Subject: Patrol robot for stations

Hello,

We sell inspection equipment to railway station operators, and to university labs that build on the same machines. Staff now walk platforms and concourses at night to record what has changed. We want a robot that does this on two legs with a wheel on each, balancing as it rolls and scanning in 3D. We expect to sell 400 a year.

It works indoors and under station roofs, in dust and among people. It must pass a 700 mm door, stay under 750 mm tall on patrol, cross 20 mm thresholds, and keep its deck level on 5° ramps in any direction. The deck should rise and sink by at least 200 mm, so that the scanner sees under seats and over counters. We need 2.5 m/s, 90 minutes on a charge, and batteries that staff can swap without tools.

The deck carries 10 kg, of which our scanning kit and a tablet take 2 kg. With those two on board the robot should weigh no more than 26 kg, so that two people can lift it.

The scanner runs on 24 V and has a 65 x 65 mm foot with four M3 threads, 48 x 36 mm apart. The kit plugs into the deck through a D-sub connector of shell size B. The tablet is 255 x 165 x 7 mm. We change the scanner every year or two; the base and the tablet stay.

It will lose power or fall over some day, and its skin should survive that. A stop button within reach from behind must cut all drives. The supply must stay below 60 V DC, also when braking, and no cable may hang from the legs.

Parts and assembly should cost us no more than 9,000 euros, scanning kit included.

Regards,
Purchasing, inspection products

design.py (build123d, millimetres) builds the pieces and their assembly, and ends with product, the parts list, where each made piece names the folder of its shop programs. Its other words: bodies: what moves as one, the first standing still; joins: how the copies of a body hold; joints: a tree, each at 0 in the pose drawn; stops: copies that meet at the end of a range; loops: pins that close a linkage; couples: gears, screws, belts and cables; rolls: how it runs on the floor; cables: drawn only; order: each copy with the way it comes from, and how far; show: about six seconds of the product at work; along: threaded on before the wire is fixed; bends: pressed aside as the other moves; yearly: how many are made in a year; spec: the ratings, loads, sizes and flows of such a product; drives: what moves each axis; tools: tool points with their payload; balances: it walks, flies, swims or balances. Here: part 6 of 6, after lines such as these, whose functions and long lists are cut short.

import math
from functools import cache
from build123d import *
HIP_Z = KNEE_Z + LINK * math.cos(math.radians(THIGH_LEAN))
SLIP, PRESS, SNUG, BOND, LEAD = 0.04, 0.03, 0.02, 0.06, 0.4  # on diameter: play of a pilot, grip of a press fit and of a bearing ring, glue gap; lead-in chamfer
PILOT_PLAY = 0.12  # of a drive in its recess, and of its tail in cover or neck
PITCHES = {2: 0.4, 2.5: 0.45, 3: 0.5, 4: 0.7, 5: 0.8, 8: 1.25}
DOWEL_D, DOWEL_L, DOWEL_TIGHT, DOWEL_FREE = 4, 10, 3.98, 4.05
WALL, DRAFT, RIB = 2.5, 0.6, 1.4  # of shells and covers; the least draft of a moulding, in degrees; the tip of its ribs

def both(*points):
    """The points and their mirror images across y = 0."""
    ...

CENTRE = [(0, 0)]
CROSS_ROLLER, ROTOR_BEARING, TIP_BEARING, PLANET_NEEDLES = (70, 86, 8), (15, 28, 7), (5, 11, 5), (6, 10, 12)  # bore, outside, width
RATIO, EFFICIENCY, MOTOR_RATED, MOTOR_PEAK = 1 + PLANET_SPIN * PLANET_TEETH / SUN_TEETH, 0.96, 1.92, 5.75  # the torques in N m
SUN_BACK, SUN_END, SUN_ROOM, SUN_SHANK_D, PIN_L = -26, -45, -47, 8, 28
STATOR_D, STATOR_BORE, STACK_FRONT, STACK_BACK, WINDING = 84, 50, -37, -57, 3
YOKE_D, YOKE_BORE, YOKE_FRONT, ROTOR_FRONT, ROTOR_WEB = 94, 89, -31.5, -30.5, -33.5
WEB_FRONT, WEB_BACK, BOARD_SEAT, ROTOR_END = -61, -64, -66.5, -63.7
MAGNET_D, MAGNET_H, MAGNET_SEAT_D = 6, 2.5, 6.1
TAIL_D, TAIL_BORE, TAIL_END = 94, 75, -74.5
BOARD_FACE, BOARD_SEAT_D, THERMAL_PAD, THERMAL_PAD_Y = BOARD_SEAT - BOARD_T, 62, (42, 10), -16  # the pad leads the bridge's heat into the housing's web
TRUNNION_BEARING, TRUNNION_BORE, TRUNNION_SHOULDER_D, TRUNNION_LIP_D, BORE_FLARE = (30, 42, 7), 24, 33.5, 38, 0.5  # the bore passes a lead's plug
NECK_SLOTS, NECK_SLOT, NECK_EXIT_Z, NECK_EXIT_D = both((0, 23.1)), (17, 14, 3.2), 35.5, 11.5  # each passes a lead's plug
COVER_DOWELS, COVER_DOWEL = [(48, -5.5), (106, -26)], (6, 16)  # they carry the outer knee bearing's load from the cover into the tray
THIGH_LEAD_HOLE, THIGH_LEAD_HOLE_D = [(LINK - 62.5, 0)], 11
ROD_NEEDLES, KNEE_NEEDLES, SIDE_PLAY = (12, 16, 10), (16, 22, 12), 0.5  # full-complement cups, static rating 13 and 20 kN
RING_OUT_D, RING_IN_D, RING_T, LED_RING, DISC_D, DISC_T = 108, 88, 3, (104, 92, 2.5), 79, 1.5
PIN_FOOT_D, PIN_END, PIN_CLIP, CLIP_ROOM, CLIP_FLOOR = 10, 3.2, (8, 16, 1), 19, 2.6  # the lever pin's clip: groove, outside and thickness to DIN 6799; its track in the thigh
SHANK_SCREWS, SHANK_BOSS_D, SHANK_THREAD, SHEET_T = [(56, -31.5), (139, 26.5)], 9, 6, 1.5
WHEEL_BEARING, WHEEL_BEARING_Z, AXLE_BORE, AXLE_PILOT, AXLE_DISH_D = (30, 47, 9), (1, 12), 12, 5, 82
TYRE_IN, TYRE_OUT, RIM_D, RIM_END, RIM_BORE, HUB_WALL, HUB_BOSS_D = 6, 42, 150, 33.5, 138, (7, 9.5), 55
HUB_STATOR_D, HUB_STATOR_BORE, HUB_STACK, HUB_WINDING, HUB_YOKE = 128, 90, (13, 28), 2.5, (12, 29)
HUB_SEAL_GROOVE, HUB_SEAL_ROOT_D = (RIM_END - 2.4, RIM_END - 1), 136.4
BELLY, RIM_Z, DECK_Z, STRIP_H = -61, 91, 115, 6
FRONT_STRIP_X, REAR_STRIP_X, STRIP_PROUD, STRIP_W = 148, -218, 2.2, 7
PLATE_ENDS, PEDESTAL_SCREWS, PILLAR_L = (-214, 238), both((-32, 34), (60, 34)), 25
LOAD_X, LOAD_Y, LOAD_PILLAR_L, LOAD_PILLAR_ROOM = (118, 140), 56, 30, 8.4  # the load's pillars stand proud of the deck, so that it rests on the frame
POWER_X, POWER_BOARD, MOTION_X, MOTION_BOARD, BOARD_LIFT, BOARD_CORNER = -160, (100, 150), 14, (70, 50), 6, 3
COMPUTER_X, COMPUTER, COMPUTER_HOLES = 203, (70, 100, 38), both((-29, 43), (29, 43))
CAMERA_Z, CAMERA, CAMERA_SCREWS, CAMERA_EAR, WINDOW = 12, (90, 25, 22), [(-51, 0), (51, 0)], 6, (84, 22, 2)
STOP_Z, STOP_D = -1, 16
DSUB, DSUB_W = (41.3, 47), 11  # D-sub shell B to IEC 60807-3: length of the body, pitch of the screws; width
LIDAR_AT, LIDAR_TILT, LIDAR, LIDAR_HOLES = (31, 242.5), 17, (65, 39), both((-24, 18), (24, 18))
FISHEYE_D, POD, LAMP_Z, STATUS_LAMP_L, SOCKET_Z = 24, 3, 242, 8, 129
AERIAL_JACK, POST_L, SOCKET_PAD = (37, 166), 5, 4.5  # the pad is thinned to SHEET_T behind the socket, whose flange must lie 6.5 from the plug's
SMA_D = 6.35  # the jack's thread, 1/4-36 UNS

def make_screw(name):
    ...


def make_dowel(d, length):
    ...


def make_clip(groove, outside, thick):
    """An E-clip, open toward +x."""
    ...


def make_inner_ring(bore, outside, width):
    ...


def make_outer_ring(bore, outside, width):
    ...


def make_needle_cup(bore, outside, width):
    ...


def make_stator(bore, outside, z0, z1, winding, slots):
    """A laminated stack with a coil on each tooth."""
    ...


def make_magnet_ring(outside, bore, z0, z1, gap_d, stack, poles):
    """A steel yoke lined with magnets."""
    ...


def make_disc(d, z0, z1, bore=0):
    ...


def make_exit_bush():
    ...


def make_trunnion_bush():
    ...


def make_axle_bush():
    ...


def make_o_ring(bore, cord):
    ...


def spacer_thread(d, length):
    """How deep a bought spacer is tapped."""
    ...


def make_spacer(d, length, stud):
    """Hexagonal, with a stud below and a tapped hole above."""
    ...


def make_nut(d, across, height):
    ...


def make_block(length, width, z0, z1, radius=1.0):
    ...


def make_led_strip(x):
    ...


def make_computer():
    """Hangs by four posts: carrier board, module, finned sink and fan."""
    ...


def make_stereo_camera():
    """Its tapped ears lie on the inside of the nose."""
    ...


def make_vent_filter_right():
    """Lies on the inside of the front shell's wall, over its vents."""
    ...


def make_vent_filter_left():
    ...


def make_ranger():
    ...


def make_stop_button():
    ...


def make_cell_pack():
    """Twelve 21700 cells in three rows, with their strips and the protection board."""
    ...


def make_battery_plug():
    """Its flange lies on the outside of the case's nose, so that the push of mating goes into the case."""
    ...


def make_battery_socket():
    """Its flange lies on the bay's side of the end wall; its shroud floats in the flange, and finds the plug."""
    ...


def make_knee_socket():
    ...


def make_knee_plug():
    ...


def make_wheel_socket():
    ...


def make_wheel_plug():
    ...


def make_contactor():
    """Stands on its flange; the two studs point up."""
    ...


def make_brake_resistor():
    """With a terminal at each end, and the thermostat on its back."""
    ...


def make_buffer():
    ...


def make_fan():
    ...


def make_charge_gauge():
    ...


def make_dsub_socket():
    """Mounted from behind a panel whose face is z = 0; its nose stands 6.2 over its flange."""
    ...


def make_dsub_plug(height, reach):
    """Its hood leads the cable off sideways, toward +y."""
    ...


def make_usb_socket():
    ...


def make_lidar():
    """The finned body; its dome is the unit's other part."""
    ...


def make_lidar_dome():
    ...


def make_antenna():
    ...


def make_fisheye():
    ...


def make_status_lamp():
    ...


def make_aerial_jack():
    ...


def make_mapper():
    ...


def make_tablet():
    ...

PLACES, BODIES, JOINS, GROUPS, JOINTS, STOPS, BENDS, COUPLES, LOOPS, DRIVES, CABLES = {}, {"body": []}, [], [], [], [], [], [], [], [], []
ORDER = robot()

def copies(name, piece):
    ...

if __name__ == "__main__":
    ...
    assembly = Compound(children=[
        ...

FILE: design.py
        *copies("Dowel", make_dowel(DOWEL_D, DOWEL_L)),  # Dowel
        *copies("Cover dowel", make_dowel(*COVER_DOWEL)),  # Cover dowel
        *copies("Planet pin", make_dowel(PLANET_NEEDLES[0], PIN_L)),  # Planet pin
        *copies("Lever pin clip", make_clip(*PIN_CLIP)),  # Lever pin clip
        *copies("Output bearing inner ring", make_inner_ring(*CROSS_ROLLER)),  # Output bearing inner ring
        *copies("Output bearing outer ring", make_outer_ring(*CROSS_ROLLER)),  # Output bearing outer ring
        *copies("Wheel bearing inner ring", make_inner_ring(*WHEEL_BEARING)),  # Wheel bearing inner ring
        *copies("Wheel bearing outer ring", make_outer_ring(*WHEEL_BEARING)),  # Wheel bearing outer ring
        *copies("Bearing 6902 inner ring", make_inner_ring(*ROTOR_BEARING)),  # Bearing 6902 inner ring
        *copies("Bearing 6902 outer ring", make_outer_ring(*ROTOR_BEARING)),  # Bearing 6902 outer ring
        *copies("Sun bearing inner ring", make_inner_ring(*TIP_BEARING)),  # Sun bearing inner ring
        *copies("Sun bearing outer ring", make_outer_ring(*TIP_BEARING)),  # Sun bearing outer ring
        *copies("Trunnion bearing inner ring", make_inner_ring(*TRUNNION_BEARING)),  # Trunnion bearing inner ring
        *copies("Trunnion bearing outer ring", make_outer_ring(*TRUNNION_BEARING)),  # Trunnion bearing outer ring
        *copies("Planet needle cup", make_needle_cup(*PLANET_NEEDLES)),  # Planet needle cup
        *copies("Rod needle cup", make_needle_cup(*ROD_NEEDLES)),  # Rod needle cup
        *copies("Knee needle cup", make_needle_cup(*KNEE_NEEDLES)),  # Knee needle cup
        *copies("Drive stator", make_stator(STATOR_BORE, STATOR_D, STACK_BACK, STACK_FRONT, WINDING, 24)),  # Drive stator
        *copies("Drive magnet ring", make_magnet_ring(YOKE_D, YOKE_BORE, STACK_BACK - 1, YOKE_FRONT, STATOR_D + 1, (STACK_BACK, STACK_FRONT), 28)),  # Drive magnet ring
        *copies("Hub stator", make_stator(HUB_STATOR_BORE, HUB_STATOR_D, *HUB_STACK, HUB_WINDING, 36)),  # Hub stator
        *copies("Hub magnet ring", make_magnet_ring(RIM_BORE - BOND, RIM_BORE - 5, *HUB_YOKE, HUB_STATOR_D + 1, HUB_STACK, 40)),  # Hub magnet ring
        *copies("Encoder magnet", make_disc(MAGNET_D, 0, MAGNET_H)),  # Encoder magnet
        *copies("Thermal pad", make_block(*THERMAL_PAD, BOARD_SEAT, WEB_BACK)),  # Thermal pad
        *copies("Tail seal", make_o_ring(TAIL_D - PILOT_PLAY, 1)),  # Tail seal
        *copies("Hub seal", make_o_ring(HUB_SEAL_ROOT_D, 1)),  # Hub seal
        *copies("Board spacer", make_spacer(3, BOARD_LIFT, 4)),  # Board spacer
        *copies("Jack post", make_spacer(3, POST_L, 7.5)),  # Jack post
        *copies("Pillar", make_spacer(4, PILLAR_L, 8)),  # Pillar
        *copies("Pillar nut", make_nut(4, 7, 3.2)),  # Pillar nut
        *copies("Load pillar", make_spacer(4, LOAD_PILLAR_L, 8)),  # Load pillar
        *copies("Exit bush", make_exit_bush()),  # Exit bush
        *copies("Trunnion bush", make_trunnion_bush()),  # Trunnion bush
        *copies("Neck bush", make_disc(NECK_EXIT_D + 0.1, -7, 0, 9.5)),  # Neck bush
        *copies("Thigh bush", make_disc(THIGH_LEAD_HOLE_D + 0.1, -7, 0, 8)),  # Thigh bush
        *copies("Axle bush", make_axle_bush()),  # Axle bush
        *copies("LED ring", make_disc(LED_RING[0], 0, 1.6, LED_RING[1])),  # LED ring
        *copies("Thigh lamp board", make_block(38, 10, -3.1, -1.5)),  # Thigh lamp board
        *copies("Front LED strip", make_led_strip(FRONT_STRIP_X)),  # Front LED strip
        *copies("Rear LED strip", make_led_strip(REAR_STRIP_X)),  # Rear LED strip
        *copies("Computer", make_computer()),  # Computer
        *copies("Stereo camera", make_stereo_camera()),  # Stereo camera
        *copies("Ranger", make_ranger()),  # Ranger
        *copies("Vent filter right", make_vent_filter_right()),  # Vent filter right
        *copies("Vent filter left", make_vent_filter_left()),  # Vent filter left
        *copies("Stop button", make_stop_button()),  # Stop button
        *copies("Stop button nut", make_nut(STOP_D, 19, 3)),  # Stop button nut
        *copies("Contactor", make_contactor()),  # Contactor
        *copies("Brake resistor", make_brake_resistor()),  # Brake resistor
        *copies("Buffer", make_buffer()),  # Buffer
        *copies("Cell pack", make_cell_pack()),  # Cell pack
        *copies("Battery plug", make_battery_plug()),  # Battery plug
        *copies("Battery socket", make_battery_socket()),  # Battery socket
        *copies("Knee socket", make_knee_socket()),  # Knee socket
        *copies("Knee plug", make_knee_plug()),  # Knee plug
        *copies("Wheel socket", make_wheel_socket()),  # Wheel socket
        *copies("Wheel plug", make_wheel_plug()),  # Wheel plug
        *copies("Charge gauge", make_charge_gauge()),  # Charge gauge
        *copies("Deck socket", make_dsub_socket()),  # Deck socket
        *copies("Deck plug", make_dsub_plug(19, 32)),  # Deck plug
        *copies("Pedestal socket", make_dsub_socket()),  # Pedestal socket
        *copies("Pedestal plug", make_dsub_plug(24, 22)),  # Pedestal plug
        *copies("USB socket", make_usb_socket()),  # USB socket
        *copies("Lidar", make_lidar()),  # Lidar
        *copies("Lidar dome", make_lidar_dome()),  # Lidar dome
        *copies("Antenna", make_antenna()),  # Antenna
        *copies("Antenna nut", make_nut(12, 17, 4)),  # Antenna nut
        *copies("Fisheye camera", make_fisheye()),  # Fisheye camera
        *copies("Status lamp", make_status_lamp()),  # Status lamp
        *copies("Status lamp nut", make_nut(10, 12, 2)),  # Status lamp nut
        *copies("Aerial jack", make_aerial_jack()),  # Aerial jack
        *copies("Aerial jack nut", make_nut(SMA_D, 8, 2)),  # Aerial jack nut
        *copies("Mapping computer", make_mapper()),  # Mapping computer
        *copies("Fan", make_fan()),  # Fan
        *copies("Tablet", make_tablet()),  # Tablet
        *copies("Screw ISO4762 M2.5x6", make_screw("ISO4762 M2.5x6")),  # Screw ISO4762 M2.5x6
        *copies("Screw ISO4762 M3x5", make_screw("ISO4762 M3x5")),  # Screw ISO4762 M3x5
        *copies("Screw ISO4762 M3x25", make_screw("ISO4762 M3x25")),  # Screw ISO4762 M3x25
        *copies("Screw ISO4762 M4x10", make_screw("ISO4762 M4x10")),  # Screw ISO4762 M4x10
        *copies("Screw ISO4762 M4x12", make_screw("ISO4762 M4x12")),  # Screw ISO4762 M4x12
        *copies("Screw ISO4762 M4x16", make_screw("ISO4762 M4x16")),  # Screw ISO4762 M4x16
        *copies("Screw ISO4762 M4x25", make_screw("ISO4762 M4x25")),  # Screw ISO4762 M4x25
        *copies("Screw ISO4762 M4x35", make_screw("ISO4762 M4x35")),  # Screw ISO4762 M4x35
        *copies("Screw ISO4762 M4x40", make_screw("ISO4762 M4x40")),  # Screw ISO4762 M4x40
        *copies("Screw ISO4762 M5x16", make_screw("ISO4762 M5x16")),  # Screw ISO4762 M5x16
        *copies("Screw ISO4762 M5x22", make_screw("ISO4762 M5x22")),  # Screw ISO4762 M5x22
        *copies("Screw ISO4762 M8x10", make_screw("ISO4762 M8x10")),  # Screw ISO4762 M8x10
        *copies("Screw ISO7380 M2.5x6", make_screw("ISO7380 M2.5x6")),  # Screw ISO7380 M2.5x6
        *copies("Screw ISO7380 M3x6", make_screw("ISO7380 M3x6")),  # Screw ISO7380 M3x6
        *copies("Screw ISO7380 M3x8", make_screw("ISO7380 M3x8")),  # Screw ISO7380 M3x8
        *copies("Screw ISO7380 M3x10", make_screw("ISO7380 M3x10")),  # Screw ISO7380 M3x10
        *copies("Screw ISO7380 M4x10", make_screw("ISO7380 M4x10")),  # Screw ISO7380 M4x10
        *copies("Screw ISO7380 M8x12", make_screw("ISO7380 M8x12")),  # Screw ISO7380 M8x12
        *copies("Screw ISO10642 M3x6", make_screw("ISO10642 M3x6")),  # Screw ISO10642 M3x6
        *copies("Screw ISO10642 M3x8", make_screw("ISO10642 M3x8")),  # Screw ISO10642 M3x8
        *copies("Screw ISO10642 M4x12", make_screw("ISO10642 M4x12")),  # Screw ISO10642 M4x12
        *copies("Screw ISO10642 M4x16", make_screw("ISO10642 M4x16")),  # Screw ISO10642 M4x16
        *copies("Screw ISO7045 M3x5", make_screw("ISO7045 M3x5")),  # Screw ISO7045 M3x5
        *copies("Screw TAPPING 2.9x9.5", make_screw("TAPPING 2.9x9.5")),  # Screw TAPPING 2.9x9.5
        *copies("Screw TAPPING 2.9x13", make_screw("TAPPING 2.9x13")),  # Screw TAPPING 2.9x13
        *copies("Screw TAPPING 2.9x16", make_screw("TAPPING 2.9x16")),  # Screw TAPPING 2.9x16
    ])


def bought(name, material, finish, grams, threads=None):
    return {"bought": name, "material": material, "finish": finish, "grams": grams, **({"threads": threads} if threads else {})}


def tapped(points, d, z0, z1, pitch=None, male=False):
    return [{"male": male, "d": d, "pitch": pitch or PITCHES[d], "from": [x, y, z0], "to": [x, y, z1]} for x, y in points]


def spacer(d, length, stud):
    threads = tapped(CENTRE, d, 0, -stud, male=True) + tapped(CENTRE, d, length, length - spacer_thread(d, length))
    return bought(f"hexagon spacer M{d}x{length}, male and female", "brass", "chrome", round(0.017 * d * d * length, 1), threads)

def stance(pitch, knee):
    return {f"{side} {joint}": angle for side in ("right", "left") for joint, angle in (("hip pitch", pitch), ("knee", knee))}


BLACK, GREY, PLASTIC, OPAL = "#1d1d20 anodised", "dark grey anodised", "#202022 plastic", "#fff3dc plastic"
DRIVE_MOTOR = f"frameless outer-rotor motor 8420, 48 V 800 W, {MOTOR_RATED} N m rated, {MOTOR_PEAK} N m peak, 4200 rpm, with thermistor"
BRIGHT_SCREWS = ("Screw ISO7045 M3x5", "Screw ISO10642 M4x12", "Screw TAPPING 2.9x16")

product = {
    "name": "Wheel-legged inspection robot",
    "yearly": 400,
    "pieces": {
        "Gear housing": {"folder": "gear_housing", "material": "aluminium 6061-T6", "finish": BLACK},
        "Ring gear": {"folder": "ring_gear", "material": "alloy steel 42CrMo4", "finish": "blackened steel"},
        "Motor housing": {"folder": "motor_housing", "material": "aluminium 6061-T6", "finish": BLACK},
        "End cover": {"folder": "end_cover", "material": "aluminium 6061-T6", "finish": BLACK},
        "Output flange": {"folder": "output_flange", "material": "aluminium 7075-T6", "finish": GREY},
        "Outer shim": {"folder": "outer_shim", "material": "spring steel", "finish": "steel"},
        "Inner shim": {"folder": "inner_shim", "material": "spring steel", "finish": "steel"},
        "Carrier plate": {"folder": "carrier_plate", "material": "aluminium 7075-T6", "finish": GREY},
        "Planet": {"folder": "planet", "material": "case-hardening steel 16MnCr5", "finish": "steel"},
        "Sun": {"folder": "sun", "material": "case-hardening steel 16MnCr5", "finish": "steel"},
        "Rotor frame": {"folder": "rotor_frame", "material": "aluminium 7075-T6", "finish": "aluminium"},
        "Driver board": {"folder": "driver_board", "material": "FR4", "finish": "green plastic"},
        "Hip carrier": {"folder": "hip_carrier", "material": "aluminium 7075-T6", "finish": BLACK},
        "Neck": {"folder": "neck", "material": "aluminium 7075-T6", "finish": BLACK},
        "Neck sleeve": {"folder": "neck_sleeve", "material": "aluminium 6061-T6", "finish": BLACK},
        "Neck diaphragm": {"folder": "neck_diaphragm", "material": "rubber EPDM", "finish": "black rubber"},
        "Sleeve clamp": {"folder": "sleeve_clamp", "material": "rubber EPDM", "finish": "black rubber"},
        "Shelf clamp": {"folder": "shelf_clamp", "material": "rubber EPDM", "finish": "black rubber"},
        "Thigh right": {"folder": "thigh_right", "material": "aluminium 7075-T6", "finish": BLACK},
        "Thigh left": {"folder": "thigh_left", "material": "aluminium 7075-T6", "finish": BLACK},
        "Thigh cover right": {"folder": "thigh_cover_right", "material": "aluminium 6061-T6", "finish": BLACK},
        "Thigh cover left": {"folder": "thigh_cover_left", "material": "aluminium 6061-T6", "finish": BLACK},
        "Thigh guard right": {"folder": "thigh_guard_right", "material": "PC-ABS", "finish": "#d9b012 plastic"},
        "Thigh guard left": {"folder": "thigh_guard_left", "material": "PC-ABS", "finish": "#d9b012 plastic"},
        "Lamp lens": {"folder": "lamp_lens", "material": "PA12", "finish": OPAL},
        "Hip drum": {"folder": "hip_drum", "material": "aluminium 6061-T6", "finish": BLACK},
        "Light ring": {"folder": "light_ring", "material": "acrylic", "finish": OPAL},
        "Centre disc": {"folder": "centre_disc", "material": "aluminium 5052-H32", "finish": "aluminium"},
        "Crank": {"folder": "crank", "material": "aluminium 7075-T6", "finish": BLACK},
        "Crank pin": {"folder": "crank_pin", "material": "bearing steel 100Cr6", "finish": "steel"},
        "Crank journal": {"folder": "crank_journal", "material": "bearing steel 100Cr6", "finish": "steel"},
        "Crank bridge": {"folder": "crank_bridge", "material": "aluminium 7075-T6", "finish": BLACK},
        "Lever pin": {"folder": "lever_pin", "material": "bearing steel 100Cr6", "finish": "steel"},
        "Knee bumper": {"folder": "knee_bumper", "material": "rubber NBR", "finish": "black rubber"},
        "Lead guide right": {"folder": "lead_guide_right", "material": "PA12", "finish": PLASTIC},
        "Lead guide left": {"folder": "lead_guide_left", "material": "PA12", "finish": PLASTIC},
        "Rod": {"folder": "rod", "material": "aluminium 7075-T6", "finish": BLACK},
        "Knee axle": {"folder": "knee_axle", "material": "case-hardening steel 16MnCr5", "finish": "steel"},
        "Knee spacer": {"folder": "knee_spacer", "material": "phosphor bronze", "finish": "bronze"},
        "Shank right": {"folder": "shank_right", "material": "aluminium 7075-T6", "finish": BLACK},
        "Shank left": {"folder": "shank_left", "material": "aluminium 7075-T6", "finish": BLACK},
        "Shank cover": {"folder": "shank_cover", "material": "aluminium 5052-H32", "finish": BLACK},
        "Skid": {"folder": "skid", "material": "PA6", "finish": "#c9721c plastic"},
        "Drum collar": {"folder": "drum_collar", "material": "PC-ABS", "finish": PLASTIC},
        "Wheel hub": {"folder": "wheel_hub", "material": "aluminium 6061-T6", "finish": BLACK},
        "Wheel axle": {"folder": "wheel_axle", "material": "aluminium 7075-T6", "finish": "aluminium"},
        "Wheel spacer": {"folder": "wheel_spacer", "material": "aluminium 6061-T6", "finish": "aluminium"},
        "Hub cover": {"folder": "hub_cover", "material": "aluminium 6061-T6", "finish": BLACK},
        "Hub cap": {"folder": "hub_cap", "material": "aluminium 6061-T6", "finish": "aluminium"},
        "Wheel face": {"folder": "wheel_face", "material": "PC-ABS", "finish": PLASTIC},
        "Tyre": {"folder": "tyre", "material": "rubber NR", "finish": "black rubber"},
        "Front bulkhead": {"folder": "front_bulkhead", "material": "aluminium 6061-T6", "finish": BLACK},
        "Rear bulkhead": {"folder": "rear_bulkhead", "material": "aluminium 6061-T6", "finish": BLACK},
        "Spine": {"folder": "spine", "material": "aluminium 6061-T6", "finish": BLACK},
        "Top plate": {"folder": "top_plate", "material": "aluminium 5052-H32", "finish": BLACK},
        "Keel": {"folder": "keel", "material": "aluminium 5052-H32", "finish": BLACK},
        "Crash frame": {"folder": "crash_frame", "material": "aluminium 6061-T6", "finish": BLACK},
        "Foot plate": {"folder": "foot_plate", "material": "aluminium 6061-T6", "finish": BLACK},
        "Load bracket": {"folder": "load_bracket", "material": "aluminium 6061-T6", "finish": BLACK},
        "Power board": {"folder": "power_board", "material": "FR4", "finish": "green plastic"},
        "Motion board": {"folder": "motion_board", "material": "FR4", "finish": "green plastic"},
        "Front shell": {"folder": "front_shell", "material": "PC-ABS", "finish": PLASTIC},
        "Rear shell": {"folder": "rear_shell", "material": "PC-ABS", "finish": PLASTIC},
        "Front deck": {"folder": "front_deck", "material": "PC-ABS", "finish": PLASTIC},
        "Rear deck": {"folder": "rear_deck", "material": "PC-ABS", "finish": PLASTIC},
        "Centre cover": {"folder": "centre_cover", "material": "PC-ABS", "finish": PLASTIC},
        "Front strip": {"folder": "front_strip", "material": "acrylic", "finish": OPAL},
        "Rear strip": {"folder": "rear_strip", "material": "acrylic", "finish": OPAL},
        "Port panel": {"folder": "port_panel", "material": "aluminium 5052-H32", "finish": BLACK},
        "Camera window": {"folder": "camera_window", "material": "acrylic", "finish": "clear"},
        "Battery case": {"folder": "battery_case", "material": "PC-ABS V0", "finish": PLASTIC},
        "Battery face": {"folder": "battery_face", "material": "PC-ABS V0", "finish": PLASTIC},
        "Pedestal": {"folder": "pedestal", "material": "PA12", "finish": PLASTIC},
        "Head plate": {"folder": "head_plate", "material": "aluminium 5052-H32", "finish": BLACK},
        "Mapping head": {"folder": "mapping_head", "material": "PA12", "finish": PLASTIC},
        "Tablet holder": {"folder": "tablet_holder", "material": "PC-ABS", "finish": PLASTIC},
        "Light bar": {"folder": "light_bar", "material": "acrylic", "finish": "#b9cfc4 plastic"},
        "Hub housing": {"folder": "hub_housing", "material": "PC-ABS", "finish": PLASTIC},
        "Battery handle": {"folder": "battery_handle", "material": "aluminium 5052-H32", "finish": BLACK},
        "Planet pinion": {"folder": "planet_pinion", "material": "case-hardening steel 16MnCr5", "finish": "steel"},
        "Dowel": {"bought": "ISO2338 4x10"},
        "Cover dowel": {"bought": "ISO2338 6x16"},
        "Planet pin": bought("hardened and ground dowel pin 6x28, h6, 60 HRC", "hardened steel", "steel", 6.2),  # the raceway of a needle cup to ISO 3245
        "Lever pin clip": {"bought": "DIN6799 8"},
        "Output bearing inner ring": bought("sealed crossed roller bearing RA7008UU 70x86x8", "bearing steel", "steel", 32),
        "Output bearing outer ring": bought("sealed crossed roller bearing RA7008UU 70x86x8", "bearing steel", "steel", 68),
        "Wheel bearing inner ring": bought("sealed ball bearing 6906-2RS 30x47x9", "bearing steel", "steel", 15),
        "Wheel bearing outer ring": bought("sealed ball bearing 6906-2RS 30x47x9", "bearing steel", "steel", 33),
        "Bearing 6902 inner ring": {"bought": "BEARING 6902"},
        "Bearing 6902 outer ring": {"bought": "BEARING 6902"},
        "Sun bearing inner ring": {"bought": "BEARING 685"},
        "Sun bearing outer ring": {"bought": "BEARING 685"},
        "Trunnion bearing inner ring": bought("sealed ball bearing 6806-2RS 30x42x7", "bearing steel", "steel", 8),
        "Trunnion bearing outer ring": bought("sealed ball bearing 6806-2RS 30x42x7", "bearing steel", "steel", 16),
        "Planet needle cup": bought("drawn cup needle bearing HK0612 6x10x12", "bearing steel", "steel", 3),
        "Rod needle cup": bought("full-complement drawn cup needle bearing HN1210 12x16x10", "bearing steel", "steel", 5),
        "Knee needle cup": bought("full-complement drawn cup needle bearing HN1612 16x22x12", "bearing steel", "steel", 14),
        "Drive stator": bought(DRIVE_MOTOR, "steel", "copper", 430),
        "Drive magnet ring": bought(DRIVE_MOTOR, "steel", "steel", 205),
        "Hub stator": bought("frameless outer-rotor motor 12815, 48 V 200 W, 5 N m rated, 15 N m peak, with thermistor", "steel", "copper", 560),
        "Hub magnet ring": bought("frameless outer-rotor motor 12815, 48 V 200 W, 5 N m rated, 15 N m peak, with thermistor", "steel", "steel", 210),
        "Encoder magnet": {"bought": "MAGNET 6x2.5"},
        "Thermal pad": bought("silicone thermal gap pad 42 x 10, 5 W/m K, pressed from 3 to 2.5", "silicone", "grey rubber", 3),
        "Tail seal": bought("O-ring 93x1 NBR", "rubber NBR", "black rubber", 0.3),
        "Hub seal": bought("O-ring 136x1 NBR", "rubber NBR", "black rubber", 0.4),
        "Board spacer": spacer(3, BOARD_LIFT, 4),
        "Jack post": spacer(3, POST_L, 7.5),
        "Pillar": spacer(4, PILLAR_L, 8),
        "Pillar nut": {"bought": "ISO4032 M4"},
        "Load pillar": {**spacer(4, LOAD_PILLAR_L, 8), "bought": f"steel hexagon spacer M4x{LOAD_PILLAR_L}, male and female", "material": "steel", "grams": 9},
        "Exit bush": bought("split cable bush 20 x 9.4, for a 6 mm lead", "rubber EPDM", "black rubber", 0.8),
        "Trunnion bush": bought("split strain relief insert 24 x 5, for two 6 mm leads", "rubber EPDM", "black rubber", 2.3),
        "Neck bush": bought("split cable bush 11.5 x 7", "rubber EPDM", "black rubber", 0.2),
        "Thigh bush": bought("split cable bush 11 x 7", "rubber EPDM", "black rubber", 0.3),
        "Axle bush": bought("cable bush 12 x 26, with a diaphragm for a 5 mm lead", "rubber EPDM", "black rubber", 0.8),
        "LED ring": bought("LED ring 104 mm, 12 V 1 W", "FR4", "white plastic", 6),
        "Thigh lamp board": bought("three-LED module 12 V 0.3 W", "FR4", "white plastic", 2),
        "Front LED strip": bought("flexible LED strip 5 mm, 12 V 1.5 W", "PET", "white plastic", 4),
        "Rear LED strip": bought("flexible LED strip 5 mm, 12 V 1.2 W", "PET", "white plastic", 3),
        "Computer": bought("embedded graphics computer 16 GB with sink and fan, 12 V 25 W", "aluminium", "dark grey paint", 190, tapped(COMPUTER_HOLES, 3, 0, -7)),
        "Stereo camera": bought("stereo depth camera, USB 5 V 2 W", "aluminium", "dark grey paint", 70, tapped(CAMERA_SCREWS, 3, -WALL, -WALL - CAMERA_EAR)),
        "Ranger": bought("time-of-flight distance sensor 5 V 0.1 W", "ABS", "black plastic", 2),
        "Vent filter right": bought("pair of filter pads 35 x 29 x 2, polyester fleece with an adhesive rim", "PET", "grey plastic", 0.5),
        "Vent filter left": bought("pair of filter pads 35 x 29 x 2, polyester fleece with an adhesive rim", "PET", "grey plastic", 0.5),
        "Stop button": bought("16 mm latching stop button, two normally closed contacts, 60 V 1 A", "PA6", "red plastic", 12, tapped(CENTRE, STOP_D, 0, -12, 1, True)),
        "Stop button nut": bought("panel nut M16x1", "brass", "chrome", 2, tapped(CENTRE, STOP_D, 3, 0, 1)),
        "Contactor": bought("sealed DC contactor 72 V 60 A, 120 A for a minute, coil 12 V 3 W", "PA6", "black plastic", 140),
        "Brake resistor": bought("aluminium-housed resistor 1 ohm 50 W, 1250 J in a pulse, with a thermostat that opens at 90 C", "aluminium", "aluminium", 35),
        "Buffer": bought("polyurethane buffer 25 x 25 on a steel base, for a sunk M4 screw; 15 J at half its height", "TPU", "black rubber", 20),
        "Cell pack": bought("lithium battery pack 12S1P of 21700 cells, 43.2 V 5 Ah, 45 A, with fuse, thermistor and a protection board that reports by CAN", "steel", "#2a5db0 plastic", 920),
        "Battery plug": bought("keyed blade battery plug 60 V 60 A with two signal contacts, with flange", "PA6", "yellow plastic", 8),
        "Battery socket": bought("keyed blade battery socket 60 V 60 A with two signal contacts, floating in its flange", "PA6", "yellow plastic", 9),
        "Knee socket": bought("keyed in-line connector pair 60 V 60 A with two signal contacts", "PA6", "yellow plastic", 4),
        "Knee plug": bought("keyed in-line connector pair 60 V 60 A with two signal contacts", "PA6", "yellow plastic", 4),
        "Wheel socket": bought("sealed keyed in-line connector pair 60 V 15 A with two signal contacts", "PA6", "black plastic", 4),
        "Wheel plug": bought("sealed keyed in-line connector pair 60 V 15 A with two signal contacts", "PA6", "black plastic", 4),
        "Charge gauge": bought("charge gauge with button and four LEDs, 0.1 W", "ABS", "grey plastic", 4),
        "Deck socket": bought("D-sub panel socket, shell B", "steel", "steel", 12, tapped(both((0, DSUB[1] / 2)), 3, -SHEET_T, -SHEET_T - 3)),
        "Deck plug": bought("D-sub plug, shell B, with right-angle hood", "ABS", "black plastic", 25),
        "Pedestal socket": bought("D-sub panel socket, shell B", "steel", "steel", 9, tapped(both((0, DSUB[1] / 2)), 3, -SHEET_T, -SHEET_T - 3)),
        "Pedestal plug": bought("D-sub plug, shell B, with right-angle hood", "ABS", "black plastic", 18),
        "USB socket": bought("USB-C panel socket", "steel", "steel", 3),
        "Lidar": bought("360 degree dome lidar 65 x 65 x 60, 24 V 6.5 W", "aluminium", "aluminium", 235, tapped(LIDAR_HOLES, 3, 0, 7)),
        "Lidar dome": bought("360 degree dome lidar 65 x 65 x 60, 24 V 6.5 W", "PC", "#08080a plastic", 30),
        "Antenna": bought("helical satellite antenna with M12 stud", "ABS", "#2c2c30 plastic", 40, tapped(CENTRE, 12, 0, -10, 1, True)),
        "Antenna nut": bought("panel nut M12x1", "brass", "chrome", 4, tapped(CENTRE, 12, 4, 0, 1)),
        "Fisheye camera": bought("fisheye camera module, USB 5 V 1 W", "aluminium", "#08080a plastic", 16),
        "Status lamp": bought("green panel LED 10 mm, 24 V 0.1 W", "PC", "#5fe0a0 plastic", 2, tapped(CENTRE, 10, 0, -STATUS_LAMP_L, 1, True)),
        "Status lamp nut": bought("panel nut M10x1", "brass", "chrome", 1, tapped(CENTRE, 10, 2, 0, 1)),
        "Aerial jack": bought("SMA bulkhead jack", "brass", "chrome", 3, tapped(CENTRE, SMA_D, 0, -8, 25.4 / 36, True)),
        "Aerial jack nut": bought("SMA panel nut 1/4-36 UNS", "brass", "chrome", 0.4, tapped(CENTRE, SMA_D, 2, 0, 25.4 / 36)),
        "Mapping computer": bought("single-board computer with heat sink, 24 V 10 W", "aluminium", "dark grey paint", 110),
        "Fan": bought("fan 30 x 30 x 10, 24 V 1.2 W", "PBT-GF30", "black plastic", 8),
        "Tablet": bought("11 inch tablet in an aluminium case, with its own battery", "aluminium", "#10121c plastic", 490),
        **{name: {"bought": name.removeprefix("Screw "), "finish": "steel" if name in BRIGHT_SCREWS else "blackened steel"}
           for name in PLACES if name.startswith("Screw ")},
    },
    "bodies": BODIES,
    "joins": JOINS,  # machine screws also get a medium threadlocker, and the faces between a drive's housings a liquid gasket
    "joints": JOINTS,
    "stops": STOPS,
    "bends": BENDS,
    "loops": LOOPS,
    "couples": COUPLES,
    "drives": DRIVES,
    "balances": True,
    "rolls": {"along": [1, 0, 0], "wheels": [["right wheel", "Tyre-1"], ["left wheel", "Tyre-2"]]},
    "tools": [{"on": "Centre cover-1", "at": [0, 0, HIP_Z + DECK_Z], "payload_kg": 10}],  # of which the mapping unit and the tablet take 2 kg
    # Rails: 43.2 V from two 5 Ah packs, each with its own fuse, through a 60 A plug, an ideal diode and a shunt on the power board, so that neither can charge the other. The
    #   controller reads each pack's voltage and current, and its cells by CAN; it allows 30 A for each pack that is on line, and 45 A for a second. From the packs come 12 V 5 A
    #   (computer, motion board, light strips, contactor), which has a diode and a reservoir of its own and runs down to 16.5 V, and 24 V 2 A (mapping unit, through the D-sub
    #   pair and the arched cable), each behind its fuse; each driver board makes its own 12 V and 3.3 V. A pack is switched on by its gauge's button, and charged off the robot.
    #   Under 60 V, nothing is earthed.
    # Motors: each of the eight has its driver board, with an AS5047D encoder and thermistors; a leg drive takes 19 A in a phase at its rated torque and 58 A at the peak. There are
    #   no brakes: without the rail, the drivers are to short their windings while the robot sinks onto bumpers and buffers; the circuit for it is to be worked out. Roll, pitch and knee drive each have a 6 mm lead (two PTFE
    #   cores of 2.5 mm2, and the bus out and back) from a slow 30 A fuse and an XT60 outlet; the knee's board feeds the wheel through a 15 A fuse, an XT30 and a 5 mm lead. Each
    #   side has one bus, terminated on the motion board and in the wheel.
    # Braking: what the other drives don't take is burnt in the two resistors on the front bulkhead, 0.5 ohm and 5.6 kW together, by a chopper that switches at 53 V, on the drives'
    #   side of the contactor. The branch has a 30 A fuse, the controller reads its switch, and the resistors' thermostats lie in the contactor's coil.
    #   Each driver cuts its braking back evenly from 54 V, to none at 58 V.
    # Stop button: its two contacts lie in the two ends of the contactor's coil, and cut all eight drives; the computer stays on. Its release powers nothing: only the controller
    #   starts the precharge, which a timer ends after 70 ms, and the contactor can close only on a rail that is up. A rail that stays up without either shows a welded contact.
    # Joint angles: the encoder reads the rotor, and so a joint within 16.6 degrees; the robot starts from its kneeling pose, and finds the rotor's turn at each joint's metal stop.
    # Sensors: inertial unit and two rangers on the motion board; stereo camera on the computer; lidar, antenna, fisheye cameras and fan on the mapping computer.
    # Lights: the strips from the power board; each leg's lamps and ring from its knee driver. The tablet has its own battery and a radio link.
    "cables": CABLES,
    "order": ORDER,  # each lead is laid before its cover goes on
    "show": [
        {"move": {"roll": 500}, "seconds": 1.5},
        {"move": stance(25, -55), "seconds": 1},
        {"move": stance(-22, 45), "seconds": 1.2},
        {"move": {**stance(0, 0), "right hip roll": -15, "left hip roll": 15}, "seconds": 0.8},
        {"move": {"right hip roll": 0, "left hip roll": 0}, "seconds": 0.5},
        {"move": {"roll": 0}, "seconds": 1.5},
    ],
    "spec": {"grams": 26000, "volts": 43.2},
}
